We want to add a sealed, powered wheel to the range: one unit that a robot builder bolts to the foot of a wheel-legged robot, with tyre, motor, electronics and position sensing all inside. We sell through dealers to small robot firms and labs, about 1,000 wheels a year. It's a professional part, in the middle of the market. Cost counts, but a wheel that comes back wet costs us more. A dealer should be able to open one with ordinary workshop tools.

The legs are built for a 160 mm tyre. Keep it under 75 mm wide over everything except the lead, and under 2 kg. It carries 20 kg of robot, takes knocks of 1,000 N upward and 300 N sideways at the tread, and runs on wet floors, gravel and mud, so IP67. Peak torque is 13 N m for about a second, 4 N m steady; top speed is 1,700 rpm. The two peaks never come together. The robot balances on these wheels, so no slack in the drive. Someone will also drop a loose wheel 100 mm onto its outer face, and the bearings should survive. Supply is 48 V, 10 A steady and 30 A for a moment, with commands over CAN. The leg is aluminium and can take heat. Its flange has six M4 clearance holes on a 22.5 mm circle, and builders want to set the wheel round in 30 degree steps. The lead goes up the middle into the dry leg and ends in an XT30(2+2) plug.

We have CNC lathes and mills, small presses, printers, and a winding and assembly bench. Outside we can get castings, forgings, gears, sheet metal, plastic and rubber moulding, stamping, broaching, coating, magnets and assembled circuit boards.

# The design

**What the wheel has to survive**

At an 80 mm radius, 13 N m is 13/0.08 = 162 N at the ground, and 1,700 rpm is 14 m/s. The sideways knock sizes the bearings: 300 N at the tread tips the wheel with 300 × 0.08 = 24 N m. The leg holds the wheel from one side. With the leg face 31 mm from the tyre's middle, it sees 1,000 × 0.031 + 24 = 55 N m if both knocks come together.

**Gears or no gears**

A 6:1 planetary stage would cut the motor's torque to 2.2 N m, but the motor would have to run at 10,200 rpm. It would also bring backlash into a robot that balances on its wheels, and every jolt in drive torque would pass through the teeth. A 160 mm tyre leaves room for a large motor anyway, so I drive the wheel directly.

The magnets turn outside the stator. With the stator outside, slots and yoke would push the air gap from a radius of about 50 mm in to about 40, and torque falls with the square: (40/50)² = 0.64. It would also need a second, standing shell.

**A motor that fills the rim**

The stator is 100 mm across and 22 mm long. At 13 N m the shear in the air gap is 13/(2π × 0.050² × 0.022) = 38 kPa, which is hard work but brief; at 4 N m it is 12 kPa. Thirty-six teeth face 40 magnets across 0.5 mm. The pattern repeats four times round, so the magnetic pulls balance.

I estimate 0.22 N m/A and 0.06 ohm a phase. Steady torque then needs 18 A and loses 1.5 × 18² × 0.06 = 29 W in the copper. Peak torque needs 60 A and loses 324 W. The 137 g of copper warms by about 6 K a second at that rate, so the driver's transistors set the limit, not the winding. I allow two seconds.

Unloaded speed on 48 V is an estimated 1,730 rpm cold. That is a thin margin: below about 47 V the wheel no longer reaches 1,700. More turns would give more torque per ampere, but not this speed.

At 1,700 rpm the field alternates at 567 Hz, so the core is 63 sheets of 0.35 mm electrical steel. At 63,000 sheets a year a progressive die pays. The magnets sit in a mild steel ring, turned from tube and broached with 40 seats.

**Two bearings with the stator between them**

Two 7 mm bearings side by side on the leg's side would have their centres 7 mm apart, and 24 N m would load each with 3.4 kN, above its static rating. I put one on either side of the stator, 32 mm apart, which brings that to 750 N. With its share of the 1,000 N, the small bearing sees at worst 547 + 750 = 1.3 kN and, with the sideways knock reversed, the large one 1.2 kN. Catalogue static ratings are about 2.3 and 2.9 kN.

The small flanged F6804 locates the wheel both ways. A nut clamps its inner ring, and the end cap clamps its flange. The 6806 at the leg's side floats on its journal, where a wave washer takes up play. The load travels round the outer rings, so these are pressed in, and bonded because aluminium seats grow when warm.

**The standing hub is shaft, heat sink and cable duct**

The hub is 7075-T6, turned, milled and hard anodised. At the leg face, after wire exit, bevels and screw holes, about 16,000 mm⁴ of section is left: 55,000 × 14/16,000 = 48 MPa, a small part of the alloy's yield of about 500. Twelve M4 holes take the leg's six screws in 30 degree steps. The worst screw carries about 4 × 55/(6 × 0.0225) = 1.6 kN; an M4 of class 8.8 takes about 5.

The winding's heat leaves through the neck. Its 620 mm² over 18.5 mm costs about 7 K at 29 W, before the holes for screws and lead are taken off and the heat of iron and driver is added.

The driver is a ring of 65 mm inside the stator's bore. It is screwed over a 1 mm silicone pad, squeezed to 0.8, against the hub's web. With the driver in the wheel, only four wires leave: two for supply, two for CAN. They run from the board's underside through a slanted 9.5 mm hole and out of the leg face. A ribbon passes through the bore and a cross hole to the encoder board at the hub's far end, which reads a magnet in the end cap. Everything wired stands still, so no cable twists.

**Keeping water out**

A double-lip 30 × 42 × 6 seal closes the only turning joint. Its lips slide at 2.7 m/s at top speed. Cover and end cap each have an O-ring of 1.5 mm cord in a 1.1 mm deep groove, squeezed 27%. The screws sit outside the O-rings, in blind holes. Silicone fills the wire exit. Damp air shut in with the boards can still condense, so both are lacquered once everything is soldered on. Only the plug contacts and the copper that the thermal pad covers stay bare.

**Housings from bar, tyre from a mould**

At 1,000 a year, shell, cover and end cap are turned from 6061-T6 bar, milled and anodised. Castings would need tools and still want every seat machined. Eight pockets in each side wall take out about 55 g and leave a 2 mm floor between ribs.

The steel ring is shrunk into the shell with 0.09 mm. That fit is gone at roughly 90 °C, as aluminium grows more than steel, so the ring is bonded too.

A bolted-on tyre would need a split rim and more screws in the mud. I mould natural rubber straight onto the shell, with eight ribs in grooves behind the bond. The price is that a worn tyre means a new rotor, as the heat of vulcanising would harm the magnets and their glue.

A rubber ring 5 mm thick on the end cap takes the drop. The fall brings 1.8 × 9.81 × 0.1 = 1.8 J, and I expect the ring to give 2 mm and pass about 0.9 kN to the small bearing.

**Putting magnets over iron, and getting them off again**

The stator is wound, glued to the hub and locked with a pin; pad, driver and plugs follow. The rotor must not snap sideways onto the stator, so its small bearing slides down a 20 mm mandrel standing in the hub's bore. Then come lock nut, encoder board, end cap, wave washer and cover, and last the potting and plug.

To open the wheel, a dealer removes end cap, encoder board, nut and cover screws. A puller on the cap's screw holes then presses stator and cover out, with the mandrel back in the bore as a guide against the magnets' pull. Bonded bearings need heat, and a new driver means cutting out the potting.

**Check against the brief**

- Tyre 160 mm: met.
- Width under 75 mm: met, 65 mm from leg face to bumper.
- Mass under 2 kg: met on an estimate of 1.8 kg; to be weighed.
- 13 N m for a second, 4 N m steady: to be tested, for torque and for heating of winding and driver; I estimate 60 A and 18 A.
- 1,700 rpm: to be tested; the estimate leaves only 2% in hand on a full 48 V, before the drag of seal and bearings. If it falls short, a turn less on each tooth must add about 5%, for 5% more current.
- Supply and CAN: met in lead and plug, which is rated for 30 A at peak; the driver's circuit is to be tested. 480 W less copper loss allows 4 N m up to about 1,080 rpm, less what iron and driver lose.
- 20 kg, 1,000 N and 300 N: met at both bearings and at the leg face; the side walls, and the air gap under these knocks, are to be tested.
- No slack: met in the drive, which has no gears. Sideways, the wave washer keeps the bearings' play closed only up to about 42 N, or 18 N at the worst tolerances.
- 100 mm drop: to be tested. The 0.9 kN is above the quarter of static rating, about 0.6 kN, that catalogues advise as thrust on so thin a bearing. The bumper must become thicker, for which there is width, or the bearing be shown to bear it.
- IP67: to be tested, also after running in gravel and mud. There is no vent, so cooling draws on the seals; we must work out whether the lips hold that suction, and otherwise add a membrane vent into the dry leg; lacquer guards the boards against condensation.
- Leg flange, 30 degree steps and plug: met.
- Opening with workshop tools: partly met. Keys, socket spanner and puller are ordinary, but dealers need the mandrel from us, and closing the wheel again takes a press. Will you accept a mandrel sent to each dealer with the first wheel, as the magnets can't safely be parted without a guide?
- Cost: not costed; parts and hours must be priced before release.

There is no holding brake, so an unpowered wheel rolls. There is no brake resistor either: if supply fails during braking, the driver shuts its gates and a clamp takes the winding's energy.

A robot whose supply fails on a ramp can run into someone. The need to hold it back is missed. Joining the three phases would brake the wheel through its own winding, but 48 V belongs to 1,730 rpm, or 14.5 m/s, so at 1 m/s the winding gives only 48/14.5 = 3.3 V, too little to switch the driver's transistors on. Before release we must work out what holds them on without the supply, and how the braking can come in at speed without throwing the robot, and then build this brake into the driver. The model's driver has no such brake.

design.py (build123d, millimetres) builds the pieces and their assembly, and ends with product, the parts list, where each made piece names the folder of its shop programs. Its other words: bodies: what moves as one, the first standing still; joins: how the copies of a body hold; joints: a tree, each at 0 in the pose drawn; flexible: thin and springy; rolls: how it runs on the floor; cables: drawn only; order: each copy with the way it comes from, and how far; show: about six seconds of the product at work; stands: false if it is held, hung or bolted down; mounted: what a wall, door or bench holds; along: threaded on before the wire is fixed; part_of: the larger machine; in_place: wound, tied or threaded where it sits; yearly: how many are made in a year; spec: the ratings, loads, sizes and flows of such a product; drives: what moves each axis; tools: tool points with their payload. Part 1 of 2:

FILE: design.py
"""Sealed direct-drive hub motor wheel for legged robots: 160 mm, 48 V, 13 N m and 1700 rpm at peak.

The round pieces are built about the wheel's axis z, with z = 0 in the middle of the tyre and +z toward the leg.
"""

from functools import cache
from math import cos, pi, radians, sin, tan

from build123d import *


# Fits, on diameter
RUN_PLAY = 0.05  # spigots g7 in H7
SLIP_PLAY = 0.02  # inner rings on g6 journals
GLUE_PLAY = 0.1
HARD_COAT = 0.02  # by which the big journal and the seal track have grown when hard anodised and polished
TRACK_PLAY = 0.06  # so that the bearing passes over the seal track
SHRINK_FIT = 0.09  # steel ring in the aluminium shell; bonded too, as the fit is gone at 90 C
BEARING_FIT = 0.01  # turning outer rings in M7 seats; bonded too, as the seats grow when warm
SEAL_FIT = 0.15  # rubber jacket in an H8 seat
PLUG_FIT = 0.03
STATOR_PLAY = 0.05
LEAD_IN = 0.5
EDGE_BREAK = 0.3

# Tyre, vulcanised onto the shell
TYRE_D = 160
TYRE_W = 46
SIDEWALL_R = 69.5
SIDEWALL_BEVEL = 1
SHOULDER_R = 76
SHOULDER_Z = 20.5
GROOVE_R = 75.3  # floor of the tread, at the crown
GROOVE_SIDE_R = 70
LUGS = 22
LUG_DRAFT = 28
LUG_FOOT_R = 67
SHOULDER_LUG = [(5.6, 25), (5.6, 20), (1.8, 9)]  # half outline (round the tyre, across it) at SHOULDER_R
CROWN_LUG = [(9.5, 3), (1.5, 12)]  # quarter outline at SHOULDER_R

# Rim and side faces, alike on cover and shell
RIM_D = 129
RIM_BEVEL = 1
FACE_Z = TYRE_W / 2
WALL_Z = 17.5  # inner side of both walls
BOSS_D = 46
BOSS_Z = 28
BOSS_BLEND = 3
POCKETS = 8
POCKET_IN_R = 28
POCKET_OUT_R = 57.7
POCKET_IN_CORNER = 8
POCKET_OUT_CORNER = 10
POCKET_BEVEL = 1.6
POCKET_BLEND = 0.76
POCKET_DEPTH = 3.5
RIB_W = 8
SCREW_PCD = 117
SCREW_RECESS_D = 7
SCREW_RECESS_DEPTH = 3.2
SCREW_CLEAR_D = 3.4
SCREW_TAP_DEPTH = 7.5
SCREW_DRILL_DEPTH = 10

# Stator: 36 slots, 22 turns of one 0.63 wire a tooth, four paths of three coils a phase in star, 0.22 N m/A, 0.06 ohm a phase.
# Flyer wound in two layers, 14 and 8 wires of 0.70 over the enamel: 43% of the coil's room is copper
STATOR_D = 100
STATOR_BORE = 70
SHEET = 0.35
SHEETS = 63
STACK = SHEET * SHEETS
SLOTS = 36
YOKE_R = 37.5
TOOTH_W = 3.6
TOOTH_R = 48.2
TIP_R = 49.1
SLOT_MOUTH = 2
SLOT_CORNER = 0.4
EPOXY = 0.2
COIL_GAP = 0.3  # between neighbours
END_TURN = 0.6  # by which a coil bulges more at its ends than at its sides
PIN_D = 2
PIN_L = 10
PIN_ANGLE = 275  # under a tooth
LACING_Z = -14.6  # leads and star point, laced and varnished onto the far end turns
LEAD_TEETH = (195, 115, 345)  # the phases follow each other every three teeth
STAR_TEETH = (225, 245, 265)

# Rotor: 40 poles
POLES = 40
AIR_GAP = 0.5
MAGNET_L = 22
MAGNET_ANGLE = 8
RING_D = 111
RING_BORE = 106  # over the magnets' seats
RING_RIB = 0.5  # height of the ribs that set the magnets' pitch
RING_L = MAGNET_L
SEAT_ANGLE = MAGNET_ANGLE + GLUE_PLAY / RING_BORE * 360 / pi  # of one magnet's seat

# Bearings (bore, outside, width), seals and wave washer.
# The small bearing locates the wheel, clamped by lock nut and end cap; the big one floats on its journal.
BIG_BEARING = (30, 42, 7)  # 6806
SMALL_BEARING = (20, 32, 7)  # F6804
BEARING_FLANGE = (35, 1.5)  # F6804
SEAT_CORNER = 0.2  # at the foot of a bearing's shoulder; 6806 and F6804 allow R0.3 at most
RING_WALL = 1.9
BALL_D = 3.5
BIG_BEARING_Z = 14
SMALL_BEARING_Z = -RING_L / 2 - SMALL_BEARING[2]
FLANGE_SEAT_Z = SMALL_BEARING_Z + BEARING_FLANGE[1]
LOCK_NUT = (24, 4)  # M20 x 1: across flats, thickness
NUT_PITCH = 1
SEAL_W = 6
SEAL_LIPS = (0.3, 0.5)  # by which dust lip and sealing lip press on the track
SEAL_RIM = (19.8, 0.4)  # radius and depth of the step round its face
SEAL_DIMPLES = 8
SEAL_DIMPLE = (1.8, 4, 1)
SEAL_DIMPLE_R = 18.4
ORING_CORD = 1.5
ORING_GROOVE = (1.1, 2)  # depth and width of the standard static radial groove; the rings go in with silicone grease
ORING_LEAD = (0.5, 0.85)  # the bores' mouths are wider than the O-rings
WASHER_T = 0.5
WASHER_W = 1.8
WASHER_PRESS = 0.8  # 42 N, and 18 to 52 N over the tolerances of its room; it takes up play, and no side load

# Cover, inside
SPIGOT_Z = 11.3
SPIGOT_PILOT = 2.8  # the land that centres the cover, ahead of the O-ring
SPIGOT_BORE = 105
ORING_GROOVE_D = RING_D - 2 * ORING_GROOVE[0]
ORING_GROOVE_Z = SPIGOT_Z + LEAD_IN + SPIGOT_PILOT
COVER_BOSS_D = 48
COVER_LAND_D = 39

# Shell, inside
SEAT_D = 124
KEY_FLOOR_R = 58.5
KEY_CUT_R = 6.5
KEY_ANGLE = 20
LEDGE_D = 103  # rotor ring and magnets stop on it
SHELL_BOSS_D = 41
SHELL_LUG_R = 3.5
MILL_CORNER = 5

# End cap. Its opening takes the mandrel that guides the rotor over the stator, and its screw holes a puller that presses stator and cover out
CAP_D = 50
CAP_BORE = 36
CAP_GAP = 0.2  # under its flange, so that the screws clamp the bearing
CAP_Z = -29
CAP_PILOT = 2
CAP_GROOVE_D = CAP_BORE - 2 * ORING_GROOVE[0]
CAP_GROOVE_Z = SMALL_BEARING_Z - EDGE_BREAK - CAP_PILOT
CAP_SCREWS = 4
CAP_PCD = 43
CAP_CLEAR_D = 2.9
CAP_RECESS = (5, 3.2)
CAP_TAP_DEPTH = 7
CAP_DRILL_DEPTH = 9
CAP_BOSS = (22, 1.5)  # centres the bumper
SENSOR_ROOM_D = 29.5
SENSOR_ROOM_Z = -26.3
SENSOR_MAGNET = (6, 2.5)
SENSOR_MAGNET_Z = -28.4
BUMPER_D = 34
BUMPER_T = 5  # gives 2 in a fall of 100 onto that side, and passes 0.9 kN to the bearing

# Hub
HUB_TURN = 13
HUB_FACE_Z = 31
HUB_LEAD = (1, 1.7)  # lets the seal's lip on
MOUNT_HOLES = 12  # leg face: 12 x M4 on a circle of 22.5; cap screws go in every second hole
MOUNT_PCD = 22.5
MOUNT_TAP_DEPTH = 8
MOUNT_DRILL_DEPTH = 11
EXIT = (13, 10.5)
EXIT_BEVEL = 1
EXIT_DEPTH = 8
POTTING_SUNK = 1.5
ZERO_MARK = (8, 8, 2.6, 0.3)  # an arrowhead: radius, angle, length, depth
MARK_CORNER = 0.6
# Hub, inside
HUB_BORE = 10  # H8, for the guide mandrel
HUB_END_Z = -22.5
THREAD_RELIEF = (18.6, 1.6)  # diameter and width, half under the bearing
TRACK_RUN_OUT = (22.5, 21.5)  # from the seal track up to the journal
WEB_FRONT_Z = 12.5
WEB_BACK_Z = 4.5
WASHER_ROOM = BIG_BEARING_Z - WEB_FRONT_Z
FLANGE_D = 74
CARRIER_BORE = 66
CARRIER_BACK_Z = -RING_L / 2
SHAFT_D = 24
PAD_ROOM = 0.8
LUG_R = 4
LUG_AT = 29.5
LUG_MARGIN = 0.8  # of the driver's copper and the thermal pad from the lugs
WAY_D = 9.5  # the ribbon's cross hole and the lead's slanted hole
CROSS_HOLE_Z = -3.5
LEAD_ANGLE = 225
LEAD_SLANT = 38  # from the axis
LEAD_WAY_Z = 20.5  # where the slanted hole meets the axis
RELIEF = (18, 11, 5)  # under the lead's solder joints: radius, diameter, depth
PIN_HOLE_DEPTH = 11
PIN_PILOT = (1.8, 11.6, 11.9)  # the drill before the reamer: diameter, depth at its rim and at its point
SENSOR_TAP_DEPTH = 4.5
SENSOR_DRILL_DEPTH = 6.5
DRIVER_TAP_DEPTH = 6

# Boards, with places in the hub's x and y
DRIVER_D = 65
DRIVER_BORE = 25
DRIVER_T = 1.6
DRIVER_Z = WEB_BACK_Z - PAD_ROOM
DRIVER_FACE_Z = DRIVER_Z - DRIVER_T
DRIVER_SCREW_R = 28.5
DRIVER_SCREW_ANGLES = (45, 135, 225, 315)
DRIVER_HOLE_D = 2.7
SOLDER_HOLE_D = 2.15
PHASE_R = 28.6
PHASE_ANGLES = (180, 90, 0)
SUPPLY_PADS = [(19.2, -3), (19.2, 3)]  # outward along LEAD_ANGLE, and across
BUS_PADS = [(14.8, -1.85), (14.8, 1.85)]
ENCODER_SOCKET_AT = (17, -1)
THERMISTOR_ANGLE = 295
THERMISTOR_SOCKET_R = 28.5
SENSOR_BOARD_D = 19.4
SENSOR_BOARD_T = 1
SENSOR_SCREW_R = 7
SENSOR_HOLE_D = 2.2
PAD_T = 1
PAD_BORE = 30
SH_SOCKET = (2.9, 4.25)  # JST SH, upright: depth and height
SH_MATED = 6.3
BULLET_D = 3.5
BULLET_SOCKET = (4.5, 6)  # diameter and height
BULLET_MATED = 10

# Lead and plug
POWER_WIRE_D = 2.4
BUS_WIRE_D = 1.2
PHASE_WIRE_D = 2.2
SENSE_WIRE_D = 0.8
# For each wire: diameter, place along the exit, place across the plug
WIRES = {"red": (POWER_WIRE_D, -3.1, 3.9), "black": (POWER_WIRE_D, -0.2, 0.9), "green": (BUS_WIRE_D, 2, -1.7), "white": (BUS_WIRE_D, 3.6, -4.2)}
PLUG_AT = (-34.7, 13.8, 42)
PLUG_TURN = 160
SLEEVE = (14.5, 14.5, 7)
SLEEVE_WALL = 0.8
PLUG_NOSE = (6.7, 12, 5)
PLUG_BODY_L = 8

UP = (Align.CENTER, Align.CENTER, Align.MIN)
DOWN = (Align.CENTER, Align.CENTER, Align.MAX)
AXLE_HEIGHT = TYRE_D / 2
LEAD_WAY = Pos(0, 0, LEAD_WAY_Z) * Rot(0, 0, LEAD_ANGLE) * Rot(0, -LEAD_SLANT, 0)


def polar(r, angle):
    return r * cos(radians(angle)), r * sin(radians(angle))


def turned(point, angle):
    return tuple(Vector(*point).rotate(Axis.Z, angle))[:2]


def at_radius(vertices, r):
    return [v for v in vertices if abs(Vector(v.X, v.Y).length - r) < 0.01]


def half_section(points):
    """A closed outline of (radius, z), to be revolved."""
    with BuildSketch(Plane.XZ) as section:
        Polygon(*points, align=None)
    return section.sketch


def tapped_hole(d, pitch, tap_depth, drill_depth):
    """What drill, countersink and tap take out, from z = 0 down."""
    core = (d - pitch) / 2
    with BuildPart() as hole:
        revolve(half_section([(0, 0), (d / 2 + 0.2, 0), (d / 2, -0.2), (d / 2, -tap_depth), (core, -tap_depth), (core, -drill_depth + core * tan(radians(20))), (0, -drill_depth)]), Axis.Z)
    return hole.part


@cache
def petal():
    """One pocket of a side face, about +x."""
    half = 180 / POCKETS
    apex = RIB_W / 2 / sin(radians(half))
    x, y = polar(RIM_D, half)
    with BuildSketch() as pocket:
        Circle(POCKET_OUT_R)
        Circle(POCKET_IN_R, mode=Mode.SUBTRACT)
        Polygon((apex, 0), (apex + x, -y), (apex + x, y), align=None, mode=Mode.INTERSECT)
        fillet([v for v in at_radius(pocket.vertices(), POCKET_IN_R) if abs(v.Y) > 1], POCKET_IN_CORNER)
        fillet([v for v in at_radius(pocket.vertices(), POCKET_OUT_R) if 15 < abs(v.Y)], POCKET_OUT_CORNER)
    return pocket.sketch


@cache
def side_plate():
    """The wall that cover and shell have alike: rim and bevelled pockets."""
    rim = RIM_D / 2
    with BuildPart() as plate:
        revolve(half_section([(0, WALL_Z), (rim, WALL_Z), (rim, FACE_Z - RIM_BEVEL), (rim - RIM_BEVEL, FACE_Z), (0, FACE_Z)]), Axis.Z)
        with BuildSketch(Plane.XY.offset(FACE_Z)):
            with PolarLocations(0, POCKETS, 180 / POCKETS):
                add(petal())
        extrude(amount=-POCKET_DEPTH, mode=Mode.SUBTRACT)
        fillet(plate.faces().filter_by(Plane.XY).group_by(Axis.Z)[1].edges(), POCKET_BLEND)
        chamfer([e for w in plate.faces().sort_by(Axis.Z)[-1].inner_wires() for e in w.edges()], POCKET_BEVEL)
    return plate.part


def key_groove():
    """One of the grooves that drive the tyre, about +x."""
    with BuildSketch() as groove:
        with BuildLine():
            path = CenterArc((0, 0), KEY_FLOOR_R + KEY_CUT_R, -KEY_ANGLE / 2, KEY_ANGLE)
        SlotArc(path, 2 * KEY_CUT_R)
    return groove.sketch


def lug(outline):
    """A tread block standing along +x, before the crown is rounded."""
    with BuildPart() as block:
        with BuildSketch(Plane.YZ.offset(LUG_FOOT_R)):
            Polygon(*outline, align=None)
            offset(amount=(SHOULDER_R - LUG_FOOT_R) * tan(radians(LUG_DRAFT)), kind=Kind.INTERSECTION)
        extrude(amount=TYRE_D / 2 + 0.2 - LUG_FOOT_R, taper=LUG_DRAFT)
    return block.part


@cache
def make_tyre():
    seat, rim, cover = SEAT_D / 2, RIM_D / 2, (RIM_D + GLUE_PLAY) / 2
    shoulder = lug(SHOULDER_LUG[::-1] + [(-u, v) for u, v in SHOULDER_LUG])
    crown_half = CROWN_LUG + [(-u, v) for u, v in CROWN_LUG[::-1]]
    crown = lug(crown_half + [(-u, -v) for u, v in crown_half])
    far, near = ([(seat, WALL_Z), (lip, WALL_Z), (lip, FACE_Z - RIM_BEVEL), (lip + RIM_BEVEL, FACE_Z), (SIDEWALL_R, FACE_Z), (SIDEWALL_R + SIDEWALL_BEVEL, FACE_Z - SIDEWALL_BEVEL),
                  (SHOULDER_R, SHOULDER_Z)] for lip in (rim, cover))
    with BuildPart() as tyre:
        # Carcass, up to the floor of the tread
        with BuildSketch(Plane.XZ):
            with BuildLine():
                ThreePointArc((GROOVE_SIDE_R, FACE_Z + 0.5), (GROOVE_R, 0), (GROOVE_SIDE_R, -FACE_Z - 0.5))
                Polyline((GROOVE_SIDE_R, -FACE_Z - 0.5), (KEY_FLOOR_R, -FACE_Z - 0.5), (KEY_FLOOR_R, FACE_Z + 0.5), (GROOVE_SIDE_R, FACE_Z + 0.5))
            make_face()
        revolve(axis=Axis.Z)
        # Shoulder lugs on both sides, and crown lugs half a pitch on
        with PolarLocations(0, LUGS, 90):
            add([shoulder, shoulder.mirror(Plane.XY)])
        with PolarLocations(0, LUGS, 90 + 180 / LUGS):
            add(crown)
        # Crown, sidewalls and the rebates for the rim's lips
        with BuildSketch(Plane.XZ):
            with BuildLine():
                Polyline(*[(r, -z) for r, z in far[::-1]], *near)
                ThreePointArc((SHOULDER_R, SHOULDER_Z), (TYRE_D / 2, 0), (SHOULDER_R, -SHOULDER_Z))
            make_face()
        revolve(axis=Axis.Z, mode=Mode.INTERSECT)
        # Driving ribs
        with BuildSketch():
            with PolarLocations(0, POCKETS, 180 / POCKETS):
                add(key_groove())
            Circle(seat + 1, mode=Mode.INTERSECT)
        extrude(amount=WALL_Z, both=True)
    return tyre.part


def make_cover():
    seat, seal, land, spigot = (BIG_BEARING[1] - BEARING_FIT) / 2, BIG_BEARING[1] / 2, COVER_LAND_D / 2, (RING_D - RUN_PLAY) / 2
    groove, groove_top = ORING_GROOVE_D / 2, ORING_GROOVE_Z + ORING_GROOVE[1]
    bearing_top, seal_floor = BIG_BEARING_Z + BIG_BEARING[2], BOSS_Z - SEAL_W
    with BuildPart() as cover:
        add(side_plate())
        with Locations((0, 0, FACE_Z)):
            Cylinder(BOSS_D / 2, BOSS_Z - FACE_Z, align=UP)
        fillet(cover.edges(Select.LAST).filter_by(GeomType.CIRCLE).sort_by(Axis.Z)[0], BOSS_BLEND)
        chamfer(cover.faces().sort_by(Axis.Z)[-1].edges(), EDGE_BREAK)
        # Spigot with the O-ring's groove, and the bearing's boss
        revolve(half_section([(SPIGOT_BORE / 2, WALL_Z), (SPIGOT_BORE / 2, SPIGOT_Z), (spigot - EDGE_BREAK, SPIGOT_Z), (spigot, SPIGOT_Z + LEAD_IN), (spigot, ORING_GROOVE_Z),
                              (groove, ORING_GROOVE_Z), (groove, groove_top), (spigot, groove_top), (spigot, WALL_Z)]), Axis.Z)
        with Locations((0, 0, BIG_BEARING_Z)):
            Cylinder(COVER_BOSS_D / 2, WALL_Z - BIG_BEARING_Z, align=UP)
        # Seats of the 6806 bearing (M7) and of the 30 x 42 seal (H8), with a land between them
        revolve(half_section([(0, BIG_BEARING_Z), (seat + LEAD_IN, BIG_BEARING_Z), (seat, BIG_BEARING_Z + LEAD_IN), (seat, bearing_top), (land, bearing_top), (land, seal_floor),
                              (seal, seal_floor), (seal, BOSS_Z - LEAD_IN), (seal + EDGE_BREAK, BOSS_Z), (0, BOSS_Z)]), Axis.Z, mode=Mode.SUBTRACT)
        fillet(cover.edges().filter_by(GeomType.CIRCLE).sort_by_distance((seat, 0, bearing_top))[0], SEAT_CORNER)
        with Locations((0, 0, FACE_Z)), PolarLocations(SCREW_PCD / 2, POCKETS):
            CounterBoreHole(SCREW_CLEAR_D / 2, SCREW_RECESS_D / 2, SCREW_RECESS_DEPTH, FACE_Z - WALL_Z)
    return cover.part


@cache
def bearing_boss():
    """The small bearing's boss, with a lug for each of the end cap's screws, in plan."""
    with BuildSketch() as boss:
        Circle(SHELL_BOSS_D / 2)
        with PolarLocations(CAP_PCD / 2, CAP_SCREWS):
            Circle(SHELL_LUG_R)
        fillet(at_radius(boss.vertices(), SHELL_BOSS_D / 2), MILL_CORNER)
    return boss.sketch


def make_shell():
    seat, bore, ledge_z, bearing = SEAT_D / 2, RING_D / 2, -RING_L / 2, (SMALL_BEARING[1] - BEARING_FIT) / 2
    with BuildPart() as shell:
        add(side_plate().mirror(Plane.XY))
        # Drum: tyre seat outside; inside, one H7 bore for the rotor ring and the cover's spigot
        revolve(half_section([(LEDGE_D / 2, -WALL_Z), (seat, -WALL_Z), (seat, WALL_Z), (bore + ORING_LEAD[0], WALL_Z), (bore, WALL_Z - ORING_LEAD[1]),
                              (bore, ledge_z), (LEDGE_D / 2, ledge_z)]), Axis.Z)
        with BuildSketch():
            with PolarLocations(0, POCKETS, 180 / POCKETS):
                add(key_groove())
        extrude(amount=WALL_Z, both=True, mode=Mode.SUBTRACT)
        with BuildSketch(Plane.XY.offset(-WALL_Z)):
            add(bearing_boss())
        extrude(amount=WALL_Z + ledge_z)
        # Seat of the F6804 bearing (M7) and of its flange, in the end cap's bore (H7)
        revolve(half_section([(0, ledge_z), (bearing + EDGE_BREAK, ledge_z), (bearing, ledge_z - EDGE_BREAK), (bearing, FLANGE_SEAT_Z + EDGE_BREAK), (bearing + EDGE_BREAK, FLANGE_SEAT_Z),
                              (CAP_BORE / 2, FLANGE_SEAT_Z), (CAP_BORE / 2, -FACE_Z + ORING_LEAD[1]), (CAP_BORE / 2 + ORING_LEAD[0], -FACE_Z), (0, -FACE_Z)]), Axis.Z, mode=Mode.SUBTRACT)
        with Locations((0, 0, WALL_Z)), PolarLocations(SCREW_PCD / 2, POCKETS):
            add(tapped_hole(3, 0.5, SCREW_TAP_DEPTH, SCREW_DRILL_DEPTH), mode=Mode.SUBTRACT)
        with Locations(Location((0, 0, -FACE_Z), (180, 0, 0))), PolarLocations(CAP_PCD / 2, CAP_SCREWS):
            add(tapped_hole(2.5, 0.45, CAP_TAP_DEPTH, CAP_DRILL_DEPTH), mode=Mode.SUBTRACT)
    return shell.part


def make_end_cap():
    spigot, groove, room, pocket = (CAP_BORE - RUN_PLAY) / 2, CAP_GROOVE_D / 2, SENSOR_ROOM_D / 2, (SENSOR_MAGNET[0] + GLUE_PLAY) / 2
    nose, groove_end, under, rim = SMALL_BEARING_Z, CAP_GROOVE_Z - ORING_GROOVE[1], -FACE_Z - CAP_GAP, CAP_D / 2
    boss, top = CAP_BOSS[0] / 2, CAP_Z - CAP_BOSS[1]
    with BuildPart() as cap:
        # Magnet's pocket, encoder's room, the nose that clamps the bearing's flange, O-ring groove, flange and the bumper's boss
        revolve(half_section([(0, SENSOR_MAGNET_Z), (pocket, SENSOR_MAGNET_Z), (pocket, SENSOR_ROOM_Z), (room, SENSOR_ROOM_Z), (room, nose), (spigot - EDGE_BREAK, nose),
                              (spigot, nose - EDGE_BREAK), (spigot, CAP_GROOVE_Z), (groove, CAP_GROOVE_Z), (groove, groove_end), (spigot, groove_end), (spigot, under), (rim, under),
                              (rim, CAP_Z + LEAD_IN), (rim - LEAD_IN, CAP_Z), (boss, CAP_Z), (boss, top + LEAD_IN), (boss - LEAD_IN, top), (0, top)]), Axis.Z)
        with Locations(Location((0, 0, CAP_Z), (180, 0, 0))), PolarLocations(CAP_PCD / 2, CAP_SCREWS):
            CounterBoreHole(CAP_CLEAR_D / 2, CAP_RECESS[0] / 2, CAP_RECESS[1], under - CAP_Z)
    return cap.part


def make_bumper():
    with BuildPart() as bumper:
        Cylinder(BUMPER_D / 2, BUMPER_T, align=UP)
        Cylinder(CAP_BOSS[0] / 2, BUMPER_T, align=UP, mode=Mode.SUBTRACT)
    return bumper.part


def make_rotor_ring():
    outer, seats, end = (RING_D + SHRINK_FIT) / 2, RING_BORE / 2, RING_L / 2
    ribs = seats - RING_RIB
    with BuildPart() as ring:
        revolve(half_section([(ribs, -end), (outer - LEAD_IN, -end), (outer, -end + LEAD_IN), (outer, end - LEAD_IN), (outer - LEAD_IN, end), (seats + EDGE_BREAK, end),
                              (ribs, end - RING_RIB - EDGE_BREAK)]), Axis.Z)
        # A seat for each magnet
        with BuildSketch():
            with PolarLocations(0, POLES):
                Polygon((0, 0), polar(outer, -SEAT_ANGLE / 2), polar(outer, SEAT_ANGLE / 2), align=None)
            Circle(ribs)
            Circle(seats, mode=Mode.INTERSECT)
        extrude(amount=end, both=True, mode=Mode.SUBTRACT)
    return ring.part


@cache
def pad_floor(margin=0):
    """The web's floor between the four lugs that carry the driver, in plan, less a margin all round."""
    wall = CARRIER_BORE / 2 - margin
    with BuildSketch() as floor:
        Circle(wall)
        with Locations([polar(LUG_AT, a) for a in DRIVER_SCREW_ANGLES]):
            Circle(LUG_R + margin, mode=Mode.SUBTRACT)
        fillet([v for v in at_radius(floor.vertices(), wall) if abs(v.Y) > 1], MILL_CORNER - margin)
    return floor.sketch


def wire_exit():
    with BuildSketch() as oval:
        SlotOverall(*EXIT, rotation=90)
    return oval.sketch


def zero_mark():
    radius, angle, length, _ = ZERO_MARK
    with BuildSketch() as arrow:
        with Locations(Rot(0, 0, angle) * Pos(radius, 0)):
            RegularPolygon(length * 2 / 3, 3)
        fillet(arrow.vertices(), MARK_CORNER)
    return arrow.sketch


def make_hub():
    big, small, seat = (BIG_BEARING[0] - SLIP_PLAY - HARD_COAT) / 2, (SMALL_BEARING[0] - SLIP_PLAY) / 2, (STATOR_BORE - STATOR_PLAY) / 2
    track = (BIG_BEARING[0] - TRACK_PLAY - HARD_COAT) / 2
    with BuildPart() as hub:
        # Seal track and journal, web with the stator's flange and seat, small journal with the lock nut's thread
        revolve(half_section([(HUB_BORE / 2, HUB_FACE_Z), (track - HUB_LEAD[0], HUB_FACE_Z), (track, HUB_FACE_Z - HUB_LEAD[1]), (track, TRACK_RUN_OUT[0]),
                              (big, TRACK_RUN_OUT[1]), (big, WEB_FRONT_Z), (FLANGE_D / 2, WEB_FRONT_Z), (FLANGE_D / 2, STACK / 2), (seat, STACK / 2), (seat, CARRIER_BACK_Z + LEAD_IN),
                              (seat - LEAD_IN, CARRIER_BACK_Z), (small, CARRIER_BACK_Z), (small, HUB_END_Z + LEAD_IN), (small - LEAD_IN, HUB_END_Z),
                              (HUB_BORE / 2, HUB_END_Z)]), Axis.Z)
        fillet(hub.edges().filter_by(GeomType.CIRCLE).sort_by_distance((small, 0, CARRIER_BACK_Z))[0], SEAT_CORNER)
        with BuildSketch(Plane.XY.offset(SMALL_BEARING_Z)):
            Circle(SHAFT_D / 2)
            Circle(THREAD_RELIEF[0] / 2, mode=Mode.SUBTRACT)
        extrude(amount=THREAD_RELIEF[1] / 2, both=True, mode=Mode.SUBTRACT)
        # Leg face: wire exit, mounting holes and zero mark
        with BuildSketch(Plane.XY.offset(HUB_FACE_Z)):
            add(wire_exit())
        extrude(amount=-EXIT_DEPTH, mode=Mode.SUBTRACT)
        chamfer(hub.faces().sort_by(Axis.Z)[-1].inner_wires()[0].edges(), EXIT_BEVEL)
        with Locations((0, 0, HUB_FACE_Z)), PolarLocations(MOUNT_PCD / 2, MOUNT_HOLES):
            add(tapped_hole(4, 0.7, MOUNT_TAP_DEPTH, MOUNT_DRILL_DEPTH), mode=Mode.SUBTRACT)
        with BuildSketch(Plane.XY.offset(HUB_FACE_Z)):
            add(zero_mark())
        extrude(amount=-ZERO_MARK[3], mode=Mode.SUBTRACT)
        # The driver's room, and the thermal pad's floor
        with BuildSketch(Plane.XY.offset(CARRIER_BACK_Z)):
            Circle(CARRIER_BORE / 2)
            Circle(SHAFT_D / 2, mode=Mode.SUBTRACT)
        extrude(amount=DRIVER_Z - CARRIER_BACK_Z, mode=Mode.SUBTRACT)
        with BuildSketch(Plane.XY.offset(DRIVER_Z)):
            add(pad_floor())
            Circle(SHAFT_D / 2, mode=Mode.SUBTRACT)
        extrude(amount=PAD_ROOM, mode=Mode.SUBTRACT)
        # The lead's way: a well under its solder joints, and a slanted hole from there toward the wire exit
        with Locations((*polar(RELIEF[0], LEAD_ANGLE), WEB_BACK_Z)):
            Cylinder(RELIEF[1] / 2, RELIEF[2], align=UP, mode=Mode.SUBTRACT)
        with Locations(LEAD_WAY):
            Cylinder(WAY_D / 2, STATOR_BORE / 2, align=DOWN, mode=Mode.SUBTRACT)
        # The driver's M2.5 holes, the locking pin's hole
        with Locations(Location((0, 0, DRIVER_Z), (180, 0, 0))), Locations([polar(DRIVER_SCREW_R, a) for a in DRIVER_SCREW_ANGLES]):
            Hole(2.5 / 2, DRIVER_TAP_DEPTH)
            Hole(2.05 / 2, WEB_FRONT_Z - DRIVER_Z)
        with Locations((0, 0, WEB_FRONT_Z)):
            with Locations(polar(STATOR_BORE / 2, PIN_ANGLE)):
                pilot, rim, point = PIN_PILOT
                Hole(PIN_D / 2, PIN_HOLE_DEPTH)
                Hole(pilot / 2, rim)
                with Locations((0, 0, -rim)):
                    Cone(0, pilot / 2, point - rim, align=DOWN, mode=Mode.SUBTRACT)
        # The ribbon's cross hole, which passes its plug, and the encoder's M2 holes
        with Locations(Location((0, 0, CROSS_HOLE_Z), (0, 90, 0))):
            Cylinder(WAY_D / 2, FLANGE_D / 2, align=UP, mode=Mode.SUBTRACT)
        with Locations(Location((0, 0, HUB_END_Z), (180, 0, 0))), PolarLocations(SENSOR_SCREW_R, 2):
            add(tapped_hole(2, 0.4, SENSOR_TAP_DEPTH, SENSOR_DRILL_DEPTH), mode=Mode.SUBTRACT)
    return hub.part


def slot_outline():
    """Corners of one stator slot about +x, running out past the tips."""
    half = 180 / SLOTS
    side = [(STATOR_D / 2 + 0.4, SLOT_MOUTH / 2), (TIP_R, SLOT_MOUTH / 2), turned((TOOTH_R, -TOOTH_W / 2), half), turned((YOKE_R, -TOOTH_W / 2), half)]
    return side + [(x, -y) for x, y in side[::-1]]


@cache
def lamination_plan():
    with BuildSketch() as slot:
        Polygon(*slot_outline(), align=None)
        fillet(slot.vertices().filter_by_position(Axis.X, 0, TOOTH_R + 0.5), SLOT_CORNER)
    with BuildSketch() as plan:
        Circle(STATOR_D / 2)
        Circle(STATOR_BORE / 2, mode=Mode.SUBTRACT)
        with PolarLocations(0, SLOTS):
            add(slot.sketch, mode=Mode.SUBTRACT)
        with Locations(polar(STATOR_BORE / 2, PIN_ANGLE)):
            Circle((PIN_D + STATOR_PLAY) / 2, mode=Mode.SUBTRACT)
    return plan.sketch


def make_lamination():
    with BuildPart() as sheet:
        extrude(lamination_plan(), SHEET)
    return sheet.part


def make_core_insulation():  # on yoke, teeth and the shoes' undersides
    with BuildSketch() as lined_slot:
        Polygon(*slot_outline(), align=None)
        offset(amount=-EPOXY, kind=Kind.INTERSECTION)
    with BuildPart() as skin:
        with BuildSketch():
            Circle(TIP_R + 2 * EPOXY)
            Circle(FLANGE_D / 2 + EPOXY, mode=Mode.SUBTRACT)
            with PolarLocations(0, SLOTS):
                add(lined_slot.sketch, mode=Mode.SUBTRACT)
        extrude(amount=STACK / 2 + EPOXY, both=True)
        extrude(lamination_plan(), STACK / 2, both=True, mode=Mode.SUBTRACT)
    return skin.part


def coil_build(r):
    """How thick the winding lies on the side of a tooth at that radius."""
    return r * tan(pi / SLOTS) - (TOOTH_W + COIL_GAP) / 2 - EPOXY


def make_coil():
    ends = (YOKE_R + 2 * EPOXY, TOOTH_R - SLOT_CORNER)
    core = (TOOTH_W + 2 * EPOXY, STACK + 2 * EPOXY)
    with BuildPart() as coil:
        for r in ends:
            with BuildSketch(Plane.YZ.offset(r)):
                RectangleRounded(core[0] + 2 * coil_build(r), core[1] + 2 * (coil_build(r) + END_TURN), coil_build(r) + 2 * END_TURN)
        loft(ruled=True)
        with BuildSketch(Plane.YZ):
            Rectangle(*core)
        extrude(amount=STATOR_D / 2, mode=Mode.SUBTRACT)
    return coil.part


def make_magnet():
    inner, outer = STATOR_D / 2 + AIR_GAP, (RING_BORE - GLUE_PLAY) / 2
    with BuildPart() as magnet:
        section = half_section([(inner, -MAGNET_L / 2), (outer, -MAGNET_L / 2), (outer, MAGNET_L / 2), (inner, MAGNET_L / 2)])
        revolve(section.rotate(Axis.Z, -MAGNET_ANGLE / 2), Axis.Z, MAGNET_ANGLE)
    return magnet.part


def make_driver_board():
    with BuildPart() as board:
        with BuildSketch():
            Circle(DRIVER_D / 2)
            Circle(DRIVER_BORE / 2, mode=Mode.SUBTRACT)
            with Locations([polar(DRIVER_SCREW_R, a) for a in DRIVER_SCREW_ANGLES]):
                Circle(DRIVER_HOLE_D / 2, mode=Mode.SUBTRACT)
            with Locations(*[turned(p, -LEAD_ANGLE) for p in SUPPLY_PADS], *[polar(PHASE_R, -a) for a in PHASE_ANGLES]):  # the board is fitted face down
                Circle(SOLDER_HOLE_D / 2, mode=Mode.SUBTRACT)
        extrude(amount=DRIVER_T)
    return board.part


def make_encoder_board():
    with BuildPart() as board:
        with BuildSketch():
            Circle(SENSOR_BOARD_D / 2)
            with PolarLocations(SENSOR_SCREW_R, 2):
                Circle(SENSOR_HOLE_D / 2, mode=Mode.SUBTRACT)
        extrude(amount=SENSOR_BOARD_T)
    return board.part


def make_thermal_pad():  # whole under all three bridges
    with BuildPart() as pad:
        with BuildSketch():
            add(pad_floor(LUG_MARGIN))
            Circle(PAD_BORE / 2, mode=Mode.SUBTRACT)
            with Locations(Rot(0, 0, LEAD_ANGLE)):  # open over the lead's well
                Rectangle(CARRIER_BORE / 2, RELIEF[1], align=(Align.MIN, Align.CENTER), mode=Mode.SUBTRACT)
        extrude(amount=PAD_T)
    return pad.part


def make_inner_ring(bore, outside, width):
    with BuildPart() as ring:
        Cylinder(bore / 2 + RING_WALL, width, align=UP)
        Cylinder(bore / 2, width, align=UP, mode=Mode.SUBTRACT)
        chamfer(ring.edges().filter_by(GeomType.CIRCLE).sort_by(SortBy.RADIUS)[:2], EDGE_BREAK)
        with Locations((0, 0, width / 2)):
            Torus((bore + outside) / 4, BALL_D / 2 + 0.03, mode=Mode.SUBTRACT)
    return ring.part


def make_outer_ring(bore, outside, width, flange=None):
    inner, outer = bore / 2 + RING_WALL + 0.2, outside / 2
    side = [(inner, EDGE_BREAK), (outer - RING_WALL, EDGE_BREAK), (outer - RING_WALL, 0), (outer - EDGE_BREAK, 0), (outer, EDGE_BREAK)]
    with BuildPart() as ring:
        revolve(half_section(side + [(r, width - z) for r, z in side[::-1]]), Axis.Z)
        with Locations((0, 0, width / 2)):
            Torus((bore + outside) / 4, BALL_D / 2)
        if flange:
            with BuildSketch():
                Circle(flange[0] / 2)
                Circle(outer - RING_WALL, mode=Mode.SUBTRACT)
            extrude(amount=flange[1])
    return ring.part


def make_lock_nut():
    flats, thick = LOCK_NUT
    bore, face, corner = SMALL_BEARING[0] / 2, flats / 2 - 0.2, flats / 2 + 2
    bevel = (corner - face) * tan(radians(30))
    with BuildPart() as nut:
        with BuildSketch():
            RegularPolygon(flats / 2, 6, major_radius=False)
        extrude(amount=thick)
        revolve(half_section([(bore, 0), (face, 0), (corner, bevel), (corner, thick - bevel), (face, thick), (bore, thick)]), Axis.Z, mode=Mode.INTERSECT)
    return nut.part


def make_shaft_seal():
    shaft, outer = BIG_BEARING[0] / 2, (BIG_BEARING[1] + SEAL_FIT) / 2
    (dust, lip), (rim, step) = (shaft - press for press in SEAL_LIPS), SEAL_RIM
    with BuildPart() as seal:
        # Dust lip at the face and sealing lip behind it, both drawn into the track; grease fills the room between them
        revolve(half_section([(outer - 0.4, 0), (outer, 0.6), (outer, SEAL_W - 2 * step), (outer - step, SEAL_W - step), (rim, SEAL_W - step), (rim, SEAL_W), (shaft + 2, SEAL_W),
                              (shaft + 1.5, SEAL_W - 0.4), (dust, SEAL_W - 0.4), (dust, SEAL_W - 0.9), (shaft + 0.9, SEAL_W - 1.6), (lip, 2), (lip, 1.6), (shaft + 0.7, 0.7), (shaft + 2.4, 0.7),
                              (shaft + 2.4, SEAL_W - 2), (outer - 1.4, SEAL_W - 2), (outer - 1.4, 0)]), Axis.Z)
        with Locations((0, 0, SEAL_W)), PolarLocations(SEAL_DIMPLE_R, SEAL_DIMPLES, 180 / SEAL_DIMPLES):
            Box(*SEAL_DIMPLE, align=DOWN, mode=Mode.SUBTRACT)
    return seal.part


def make_oring(groove_d):  # stretched into its groove
    with BuildPart() as ring:
        Torus((groove_d + ORING_CORD) / 2, ORING_CORD / 2)
    return ring.part


def make_wave_washer():  # three waves
    swing = (WASHER_ROOM + WASHER_PRESS - WASHER_T) / 2
    bore = BIG_BEARING[0] / 2 + 0.2
    edges = [Edge.make_spline([(*polar(r, a), swing * cos(radians(3 * a)) - WASHER_T / 2) for a in range(0, 360, 15)], periodic=True) for r in (bore, bore + WASHER_W)]
    with BuildPart() as washer:
        add(Solid.extrude(Face.make_surface_from_curves(*edges), (0, 0, WASHER_T)))
    return washer.part


def make_cap_screw(d, length):
    head, key = {2: (3.8, 1.5), 2.5: (4.5, 2), 3: (5.5, 2.5)}[d]  # ISO 4762
    with BuildPart() as screw:
        Cylinder(head / 2, d, align=UP)
        chamfer(screw.edges().sort_by(Axis.Z)[-1], d / 12)
        Cylinder(d / 2, length, align=DOWN)
        chamfer(screw.edges().sort_by(Axis.Z)[0], d * 0.12)
        with BuildSketch(Plane.XY.offset(d)):
            RegularPolygon(key / 2, 6, major_radius=False)
        extrude(amount=-0.55 * d, mode=Mode.SUBTRACT)
    return screw.part


def make_rod(d, length):  # pin and encoder magnet
    with BuildPart() as rod:
        Cylinder(d / 2, length, align=UP)
        chamfer(rod.edges().filter_by(GeomType.CIRCLE), 0.2)
    return rod.part


def make_thermistor():
    with BuildPart() as bead:
        Box(4, 2, 1.2, align=UP)
        fillet(bead.edges().group_by(Axis.Z)[-1], 0.5)
    return bead.part


def make_sh_socket(ways):  # JST SH, 1 mm pitch
    with BuildPart() as socket:
        Box(ways + 2, *SH_SOCKET, align=UP)
        with Locations((0, 0.2, SH_SOCKET[1])):  # off centre, so that the plug enters one way only
            Box(ways + 1, 1.8, 3, align=DOWN, mode=Mode.SUBTRACT)
    return socket.part


def make_sh_plug(ways):  # JST SH, 1 mm pitch
    with BuildPart() as plug:
        with Locations((0, 0, SH_SOCKET[1])):
            Box(ways + 2, SH_SOCKET[0], SH_MATED - SH_SOCKET[1], align=UP)
            with Locations((0, 0.2, 0)):
                Box(ways + 1 + PLUG_FIT, 1.8 + PLUG_FIT, 3, align=DOWN)
    return plug.part


def make_bullet_socket():  # its tail is soldered through the board
    with BuildPart() as socket:
        Cylinder(BULLET_SOCKET[0] / 2, BULLET_SOCKET[1], align=UP)
        Cylinder((SOLDER_HOLE_D - GLUE_PLAY) / 2, DRIVER_T - 0.2, align=DOWN)
        with Locations((0, 0, BULLET_SOCKET[1])):
            CounterSinkHole(BULLET_D / 2, BULLET_D / 2 + EDGE_BREAK, BULLET_SOCKET[1] - 0.5, 90)
    return socket.part


def make_bullet_plug():
    with BuildPart() as plug:
        with Locations((0, 0, BULLET_SOCKET[1])):
            Cylinder(BULLET_SOCKET[0] / 2, BULLET_MATED - BULLET_SOCKET[1], align=UP)
            Cylinder((BULLET_D + PLUG_FIT) / 2, BULLET_SOCKET[1] - 1, align=DOWN)
        chamfer(plug.edges().sort_by(Axis.Z)[0], LEAD_IN)
    return plug.part


def make_wire_seal():
    with BuildPart() as potting:
        with BuildSketch():
            add(wire_exit())
            for d, along, _ in WIRES.values():
                with Locations((0, along)):
                    Circle(d / 2, mode=Mode.SUBTRACT)
        extrude(amount=EXIT_DEPTH - POTTING_SUNK)
    return potting.part


def make_plug():
    """XT30(2+2), its nose toward +x, with x = 0 at the back of the sleeve."""
    length, wide, thick = PLUG_NOSE
    with BuildPart() as plug:
        with BuildSketch(Plane.YZ.offset(SLEEVE[0])):
            RectangleRounded(SLEEVE[1] - 2 * SLEEVE_WALL, SLEEVE[2] - 2 * SLEEVE_WALL, 0.8)
        extrude(amount=-PLUG_BODY_L)
        with BuildSketch(Plane.YZ.offset(SLEEVE[0])) as nose:
            Rectangle(wide, thick)
            chamfer(nose.vertices().group_by(Axis.X)[-1], 1.2)
            with Locations((-2.6, thick / 2), (-2.6, -thick / 2)):  # keys between the power and the signal side
                Rectangle(1.4, 2.4, mode=Mode.SUBTRACT)
        extrude(amount=length)
        with BuildSketch(Plane.YZ.offset(SLEEVE[0] + length)):
            with Locations((-0.7, 0), (4.3, 0)):
                Circle(1)
            with Locations((-4.7, 1), (-4.7, -1)):
                Circle(0.45)
        extrude(amount=-length + 1, mode=Mode.SUBTRACT)
        with Locations((SLEEVE[0] + 2.8, 1, thick / 2)):
            Hole(0.5, 0.4)
    return plug.part


def make_plug_sleeve():
    with BuildPart() as sleeve:
        with BuildSketch(Plane.YZ):
            RectangleRounded(*SLEEVE[1:], 1.6)
        extrude(amount=SLEEVE[0])
        fillet(sleeve.faces().sort_by(Axis.X)[0].edges(), 0.6)
        with BuildSketch(Plane.YZ.offset(SLEEVE_WALL)):
            RectangleRounded(SLEEVE[1] - 2 * SLEEVE_WALL, SLEEVE[2] - 2 * SLEEVE_WALL, 0.8)
        extrude(amount=SLEEVE[0], mode=Mode.SUBTRACT)
        with BuildSketch(Plane.YZ):
            for d, _, across in WIRES.values():
                with Locations((across, 0)):
                    Circle(d / 2 + 0.05)
        extrude(amount=SLEEVE_WALL, mode=Mode.SUBTRACT)
    return sleeve.part

# Places
WHEEL = Location((0, 0, AXLE_HEIGHT), (90, 0, 0))
HUB = WHEEL * Rot(0, 0, HUB_TURN)
FLIP = Rot(180, 0, 0)
PLUG = WHEEL * Location(PLUG_AT, (0, 0, PLUG_TURN))
DRIVER_SCREW_PLACES = [HUB * Pos(*polar(DRIVER_SCREW_R, a), DRIVER_FACE_Z) * FLIP for a in DRIVER_SCREW_ANGLES]
SENSOR_SCREW_PLACES = [HUB * Pos(x, 0, HUB_END_Z - SENSOR_BOARD_T) * FLIP for x in (SENSOR_SCREW_R, -SENSOR_SCREW_R)]
CAP_SCREW_PLACES = [WHEEL * Pos(0, 0, CAP_Z + CAP_RECESS[1]) * place * FLIP for place in PolarLocations(CAP_PCD / 2, CAP_SCREWS)]
PHASE_SOCKETS = [HUB * Pos(*polar(PHASE_R, a), DRIVER_FACE_Z) * FLIP for a in PHASE_ANGLES]
DRIVER_SOCKET = HUB * Pos(*ENCODER_SOCKET_AT, DRIVER_FACE_Z) * Rot(0, 0, 90) * FLIP
SENSOR_SOCKET = HUB * Pos(0, 0, HUB_END_Z) * Rot(0, 0, 90)
THERMISTOR_SOCKET = HUB * Pos(*polar(THERMISTOR_SOCKET_R, THERMISTOR_ANGLE), DRIVER_FACE_Z) * Rot(0, 0, THERMISTOR_ANGLE + 90) * FLIP
COIL_R = (YOKE_R + TOOTH_R) / 2
THERMISTOR_Z = -STACK / 2 - EPOXY - END_TURN - coil_build(COIL_R)
THERMISTOR = HUB * Rot(0, 0, THERMISTOR_ANGLE) * Pos(COIL_R, 0, THERMISTOR_Z) * Rot(0, 180 / SLOTS, 0) * FLIP

if __name__ == "__main__":
    lamination, coil, magnet = make_lamination(), make_coil(), make_magnet()
    cover_screw, driver_screw, encoder_screw = make_cap_screw(3, 8), make_cap_screw(2.5, 6), make_cap_screw(2, 4)
    encoder_socket, encoder_plug = make_sh_socket(6), make_sh_plug(6)
    phase_socket, phase_plug, cap_screw = make_bullet_socket(), make_bullet_plug(), make_cap_screw(2.5, 8)
    assembly = Compound(children=[
        HUB * make_hub(),  # Hub-1
        *[HUB * Pos(0, 0, STACK / 2 - (k + 1) * SHEET) * lamination for k in range(SHEETS)],  # Lamination
        HUB * make_core_insulation(),  # Core insulation-1
        *[HUB * place * coil for place in PolarLocations(0, SLOTS, 180 / SLOTS)],  # Coil
        THERMISTOR * make_thermistor(),  # Thermistor-1
        HUB * Pos(*polar(STATOR_BORE / 2, PIN_ANGLE), WEB_FRONT_Z - PIN_L) * make_rod(PIN_D, PIN_L),  # Locking pin-1
        HUB * Pos(0, 0, WEB_BACK_Z - PAD_T) * make_thermal_pad(),  # Thermal pad-1
        HUB * Pos(0, 0, DRIVER_Z) * FLIP * make_driver_board(),  # Driver board-1
        *[place * driver_screw for place in DRIVER_SCREW_PLACES],  # Driver screw
        *[place * phase_socket for place in PHASE_SOCKETS],  # Phase socket
        *[place * phase_plug for place in PHASE_SOCKETS],  # Phase plug
        HUB * Pos(0, 0, SMALL_BEARING_Z) * FLIP * make_lock_nut(),  # Lock nut-1
        HUB * Pos(0, 0, HUB_END_Z) * FLIP * make_encoder_board(),  # Encoder board-1
        *[place * encoder_screw for place in SENSOR_SCREW_PLACES],  # Encoder screw
        *[place * encoder_socket for place in (DRIVER_SOCKET, SENSOR_SOCKET)],  # Encoder socket
        *[place * encoder_plug for place in (DRIVER_SOCKET, SENSOR_SOCKET)],  # Encoder plug
        THERMISTOR_SOCKET * make_sh_socket(2),  # Thermistor socket-1
        THERMISTOR_SOCKET * make_sh_plug(2),  # Thermistor plug-1
        HUB * Pos(0, 0, WEB_FRONT_Z + WASHER_ROOM / 2) * make_wave_washer(),  # Wave washer-1
        HUB * Pos(0, 0, HUB_FACE_Z - EXIT_DEPTH) * make_wire_seal(),  # Wire seal-1
        PLUG * make_plug(),  # Plug-1
        PLUG * make_plug_sleeve(),  # Plug sleeve-1
        WHEEL * Pos(0, 0, BIG_BEARING_Z) * make_inner_ring(*BIG_BEARING),  # Cover bearing inner ring-1
        WHEEL * Pos(0, 0, BIG_BEARING_Z) * make_outer_ring(*BIG_BEARING),  # Cover bearing outer ring-1
        WHEEL * Pos(0, 0, SMALL_BEARING_Z) * make_inner_ring(*SMALL_BEARING),  # Shell bearing inner ring-1
        WHEEL * Pos(0, 0, SMALL_BEARING_Z) * make_outer_ring(*SMALL_BEARING, BEARING_FLANGE),  # Shell bearing outer ring-1
        WHEEL * make_shell(),  # Shell-1
        WHEEL * make_rotor_ring(),  # Rotor ring-1
        *[WHEEL * place * magnet for place in PolarLocations(0, POLES // 2)],  # North magnet
        *[WHEEL * place * magnet for place in PolarLocations(0, POLES // 2, 360 / POLES)],  # South magnet
        WHEEL * Pos(0, 0, SENSOR_MAGNET_Z) * make_rod(*SENSOR_MAGNET),  # Encoder magnet-1
        WHEEL * make_end_cap(),  # End cap-1
        WHEEL * Pos(0, 0, CAP_GROOVE_Z - ORING_GROOVE[1] / 2) * make_oring(CAP_GROOVE_D),  # Cap O-ring-1
        *[place * cap_screw for place in CAP_SCREW_PLACES],  # Cap screw
        WHEEL * Pos(0, 0, CAP_Z) * FLIP * make_bumper(),  # Bumper-1
        WHEEL * make_tyre(),  # Tyre-1
        WHEEL * make_cover(),  # Cover-1
        WHEEL * Pos(0, 0, ORING_GROOVE_Z + ORING_GROOVE[1] / 2) * make_oring(ORING_GROOVE_D),  # O-ring-1
        WHEEL * Pos(0, 0, BOSS_Z - SEAL_W) * make_shaft_seal(),  # Shaft seal-1
        *[WHEEL * Pos(0, 0, FACE_Z - SCREW_RECESS_DEPTH) * place * cover_screw for place in PolarLocations(SCREW_PCD / 2, POCKETS)],  # Cover screw
    ])


def copies(name, count):
    return [f"{name}-{k + 1}" for k in range(count)]


def run(frame, *stations):
    """Stations (point, direction) of a wire on the fixed side, from that frame into the product's."""
    plane = Plane(frame)
    return [["hub", list(plane.from_local_coords(p)), list((plane.from_local_coords(way) - plane.origin).normalized())] for p, way in stations]


def lead_wire(colour, pad, way, sway):
    """From its pad on the driver's underside, through the slanted hole, out through the potting and over to the plug."""
    d, along, across = WIRES[colour]
    inside = run(HUB * Rot(0, 0, LEAD_ANGLE), ((*pad, DRIVER_Z), (-1, -pad[1] / 20, 1)), *way)
    inside += run(HUB, ((0, along, HUB_FACE_Z - EXIT_DEPTH), (0, 0, 1)), ((0, along, HUB_FACE_Z), (0, 0, 1)))
    outside = run(WHEEL, *sway) + run(PLUG, ((0, across, 0), (1, 0, 0)), ((SLEEVE[0] - PLUG_BODY_L, across, 0), (1, 0, 0)))
    return {"d": d, "finish": {"red": "#e0364e"}.get(colour, colour) + " plastic", "through": inside + outside}


def phase_wire(socket, tooth):
    """From a coil of its phase, along the end turns, over the carrier's rim and down to its plug. It reaches no other socket."""
    top = DRIVER_FACE_Z - BULLET_MATED
    bend = top - LACING_Z
    x = PHASE_R + 2 * bend
    y = x * tan(radians(tooth - socket))
    side = 1 if y > 0 else -1
    return {"d": PHASE_WIRE_D, "finish": SLEEVING, "through": run(
        HUB * Rot(0, 0, socket), ((x, y, LACING_Z), (0, -side, 0)), ((x, side * bend, LACING_Z), (0, -side, 0)), ((PHASE_R + bend, 0, LACING_Z), (-1, 0, 0)),
        ((PHASE_R, 0, top), (0, 0, 1)))}


PLUG_TOP_Z = DRIVER_FACE_Z - SH_MATED
LOOP_R = 3
RIBBON_Z = PLUG_TOP_Z - LOOP_R
FRONT, BACK = [0, -1, 0], [0, 1, 0]
LAMINATIONS, COILS = copies("Lamination", SHEETS), copies("Coil", SLOTS)
NORTH, SOUTH = copies("North magnet", POLES // 2), copies("South magnet", POLES // 2)
COVER_SCREWS = copies("Cover screw", POCKETS)
DRIVER_SCREWS, ENCODER_SCREWS = copies("Driver screw", len(DRIVER_SCREW_PLACES)), copies("Encoder screw", len(SENSOR_SCREW_PLACES))
CAP_SCREW_COPIES = copies("Cap screw", CAP_SCREWS)
SOCKETS, PLUGS = copies("Phase socket", len(PHASE_SOCKETS)), copies("Phase plug", len(PHASE_SOCKETS))
BEIGE = "#cfc9b7 anodised aluminium"
SLEEVING = "#d9a441 plastic"
BIG_BEARING_NAME = "ball bearing 6806-2RS 30 x 42 x 7"
SMALL_BEARING_NAME = "flanged ball bearing F6804-2RS 20 x 32 x 7"
PLUG_NAME = "XT30(2+2) plug with sleeve, 30 A peak"

product = {
    "name": "Sealed 160 mm direct-drive hub motor wheel",
    "yearly": 1000,
    "part_of": "wheel-legged robot",
    "stands": False,
    "mounted": ["Hub-1"],
    "pieces": {
        "Hub": {"folder": "hub", "material": "aluminium 7075-T6", "finish": "#dddcd6 anodised aluminium"},
        "Shell": {"folder": "shell", "material": "aluminium 6061-T6", "finish": BEIGE},
        "Cover": {"folder": "cover", "material": "aluminium 6061-T6", "finish": BEIGE},
        "End cap": {"folder": "end_cap", "material": "aluminium 6061-T6", "finish": BEIGE},
        "Bumper": {"folder": "bumper", "material": "rubber NR", "finish": "black rubber"},
        "Tyre": {"folder": "tyre", "material": "rubber NR", "finish": "black rubber"},
        "Rotor ring": {"folder": "rotor_ring", "material": "mild steel S235", "finish": "zinc steel"},
        "Lamination": {"folder": "lamination", "material": "electrical steel M270-35A", "finish": "steel"},
        "Driver board": {"folder": "driver_board", "material": "FR4", "finish": "green plastic"},
        "Encoder board": {"folder": "encoder_board", "material": "FR4", "finish": "green plastic"},
        "Thermal pad": {"folder": "thermal_pad", "material": "silicone", "finish": "#8fb0cf plastic"},
        "Core insulation": {"bought": "epoxy insulating resin, class H, 0.2 thick", "material": "resin", "finish": "#3f8a5a plastic", "grams": 9},
        "Coil": {"bought": "enamelled copper motor winding wire 0.63, class H, 22 turns", "material": "copper", "finish": "copper", "grams": 3.8},
        "North magnet": {"bought": "motor arc magnet NdFeB N42SH 22 x 7.2 x 2.45, north inward", "material": "NdFeB", "finish": "nickel", "grams": 2.9},
        "South magnet": {"bought": "motor arc magnet NdFeB N42SH 22 x 7.2 x 2.45, south inward", "material": "NdFeB", "finish": "nickel", "grams": 2.9},
        "Encoder magnet": {"bought": "MAGNET 6x2.5"},  # magnetised across its diameter
        "Thermistor": {"bought": "NTC thermistor 10k, 200 C", "finish": "black plastic", "grams": 0.03},
        "Locking pin": {"bought": "ISO2338 2x10"},
        "Cover bearing inner ring": {"bought": BIG_BEARING_NAME, "material": "bearing steel 100Cr6", "finish": "steel", "grams": 9},
        "Cover bearing outer ring": {"bought": BIG_BEARING_NAME, "material": "bearing steel 100Cr6", "finish": "steel", "grams": 17},
        "Shell bearing inner ring": {"bought": SMALL_BEARING_NAME, "material": "bearing steel 100Cr6", "finish": "steel", "grams": 6},
        "Shell bearing outer ring": {"bought": SMALL_BEARING_NAME, "material": "bearing steel 100Cr6", "finish": "steel", "grams": 14},
        "Lock nut": {"bought": "thin lock nut M20 x 1, 24 across flats, 4 thick", "material": "stainless steel 316", "finish": "stainless steel", "grams": 6,
                     "threads": [{"male": False, "d": SMALL_BEARING[0], "pitch": NUT_PITCH, "from": [0, 0, 0], "to": [0, 0, LOCK_NUT[1]]}]},  # non-magnetic, beside the sensor
        "Wave washer": {"bought": "wave spring washer 30.4 x 34 x 0.5, 2.3 free, 42 N at 1.5 high", "material": "spring steel", "finish": "blackened steel", "flexible": True, "grams": 0.7},
        "Shaft seal": {"bought": "rotary shaft seal TC 30 x 42 x 6, NBR, with garter spring, packed with grease", "material": "rubber NBR", "finish": "black rubber", "grams": 7},
        "O-ring": {"bought": "ORING 108x1.5", "material": "rubber NBR"},
        "Cap O-ring": {"bought": "ORING 33x1.5", "material": "rubber NBR"},
        "Wire seal": {"bought": "non-slumping silicone sealant", "material": "silicone", "finish": "#d3d4ca plastic", "grams": 0.8},
        "Cover screw": {"bought": "ISO4762 M3x8", "material": "stainless steel 304", "finish": "stainless steel"},
        "Cap screw": {"bought": "ISO4762 M2.5x8", "material": "stainless steel 304", "finish": "stainless steel"},
        "Driver screw": {"bought": "ISO4762 M2.5x6"},
        "Encoder screw": {"bought": "ISO4762 M2x4", "material": "stainless steel 316", "finish": "stainless steel"},  # non-magnetic, beside the sensor
        "Encoder socket": {"bought": "JST SH socket BM06B-SRSS-TB", "finish": "#efe8d2 plastic", "grams": 0.15},
        "Encoder plug": {"bought": "JST SH plug SHR-06V-S-B", "finish": "white plastic", "grams": 0.1},
        "Thermistor socket": {"bought": "JST SH socket BM02B-SRSS-TB", "finish": "#efe8d2 plastic", "grams": 0.1},
        "Thermistor plug": {"bought": "JST SH plug SHR-02V-S-B", "finish": "white plastic", "grams": 0.05},
        "Phase socket": {"bought": "3.5 mm bullet socket with solder tail, 60 A peak", "material": "brass", "finish": "gold", "grams": 0.4},
        "Phase plug": {"bought": "3.5 mm bullet plug, 60 A peak", "material": "brass", "finish": "gold", "grams": 0.6},
        "Plug": {"bought": PLUG_NAME, "material": "PA6", "finish": "#333335 plastic", "grams": 2},
        "Plug sleeve": {"bought": PLUG_NAME, "material": "PA6", "finish": "#c3c9d0 plastic", "grams": 0.6},
    },
    "bodies": {
        "hub": ["Hub-1"],
        "wheel": ["Shell-1", "Cover-1", "Tyre-1", "Rotor ring-1", "Encoder magnet-1", "O-ring-1", "Shaft seal-1", "Cover bearing outer ring-1", "Shell bearing outer ring-1",
                  "End cap-1", "Cap O-ring-1", "Bumper-1", *NORTH, *SOUTH, *COVER_SCREWS, *CAP_SCREW_COPIES],
    },
    "joins": [
        *[[a, b, "glue"] for a, b in zip(LAMINATIONS, LAMINATIONS[1:])],  # bonding varnish
        [LAMINATIONS[0], "Hub-1", "glue"],
        ["Locking pin-1", "Hub-1", "press"],  # m6 in H7
        ["Locking pin-1", LAMINATIONS[0], "glue"],
        ["Core insulation-1", LAMINATIONS[0], "glue"],
        *[[c, "Core insulation-1", "glue"] for c in COILS],  # impregnating varnish
        ["Thermistor-1", COILS[THERMISTOR_ANGLE * SLOTS // 360], "glue"],
        ["Encoder socket-1", "Driver board-1", "solder"],
        ["Encoder socket-2", "Encoder board-1", "solder"],
        ["Thermistor socket-1", "Driver board-1", "solder"],
        ["Encoder plug-1", "Encoder socket-1", "press"],
        ["Encoder plug-2", "Encoder socket-2", "press"],
        ["Thermistor plug-1", "Thermistor socket-1", "press"],
        *[[socket, "Driver board-1", "solder"] for socket in SOCKETS],
        *[[plug, socket, "press"] for plug, socket in zip(PLUGS, SOCKETS)],
        ["Wire seal-1", "Hub-1", "glue"],
        ["Rotor ring-1", "Shell-1", "press"],
        *[[m, "Rotor ring-1", "glue"] for m in NORTH + SOUTH],
        ["Encoder magnet-1", "End cap-1", "glue"],
        ["Bumper-1", "End cap-1", "glue"],
        ["Shell bearing outer ring-1", "Shell-1", "press"],
        ["Cover bearing outer ring-1", "Cover-1", "press"],
        ["Shaft seal-1", "Cover-1", "press"],
        ["Tyre-1", "Shell-1", "overmould"],
        # Retaining compound in the fits that loosen when warm
        ["Rotor ring-1", "Shell-1", "glue"],
        ["Shell bearing outer ring-1", "Shell-1", "glue"],
        ["Cover bearing outer ring-1", "Cover-1", "glue"],
        # Removable thread locker
        *[[screw, "Shell-1", "glue"] for screw in COVER_SCREWS + CAP_SCREW_COPIES],
        *[[screw, "Hub-1", "glue"] for screw in [*DRIVER_SCREWS, *ENCODER_SCREWS, "Lock nut-1"]],
    ],
    "joints": [{"name": "wheel", "type": "hinge", "on": "hub", "moves": "wheel", "at": [0, 0, AXLE_HEIGHT], "axis": BACK}],
    # 0.22 N m/A: 18 A for the rated torque, 60 A at peak; 1730 rpm unloaded on 48 V when cold, 1860 when warm
    "drives": [{"joint": "wheel", "by": ["Coil-1", "North magnet-1"], "rated": 4, "peak": 13, "speed": 1700 * 6, "brake": False}],
    "rolls": {"along": [1, 0, 0], "wheels": [["wheel", "Tyre-1"]], "driven_by": "wheel"},
    "tools": [{"on": "Tyre-1", "at": [0, 0, AXLE_HEIGHT], "payload_kg": 20}],
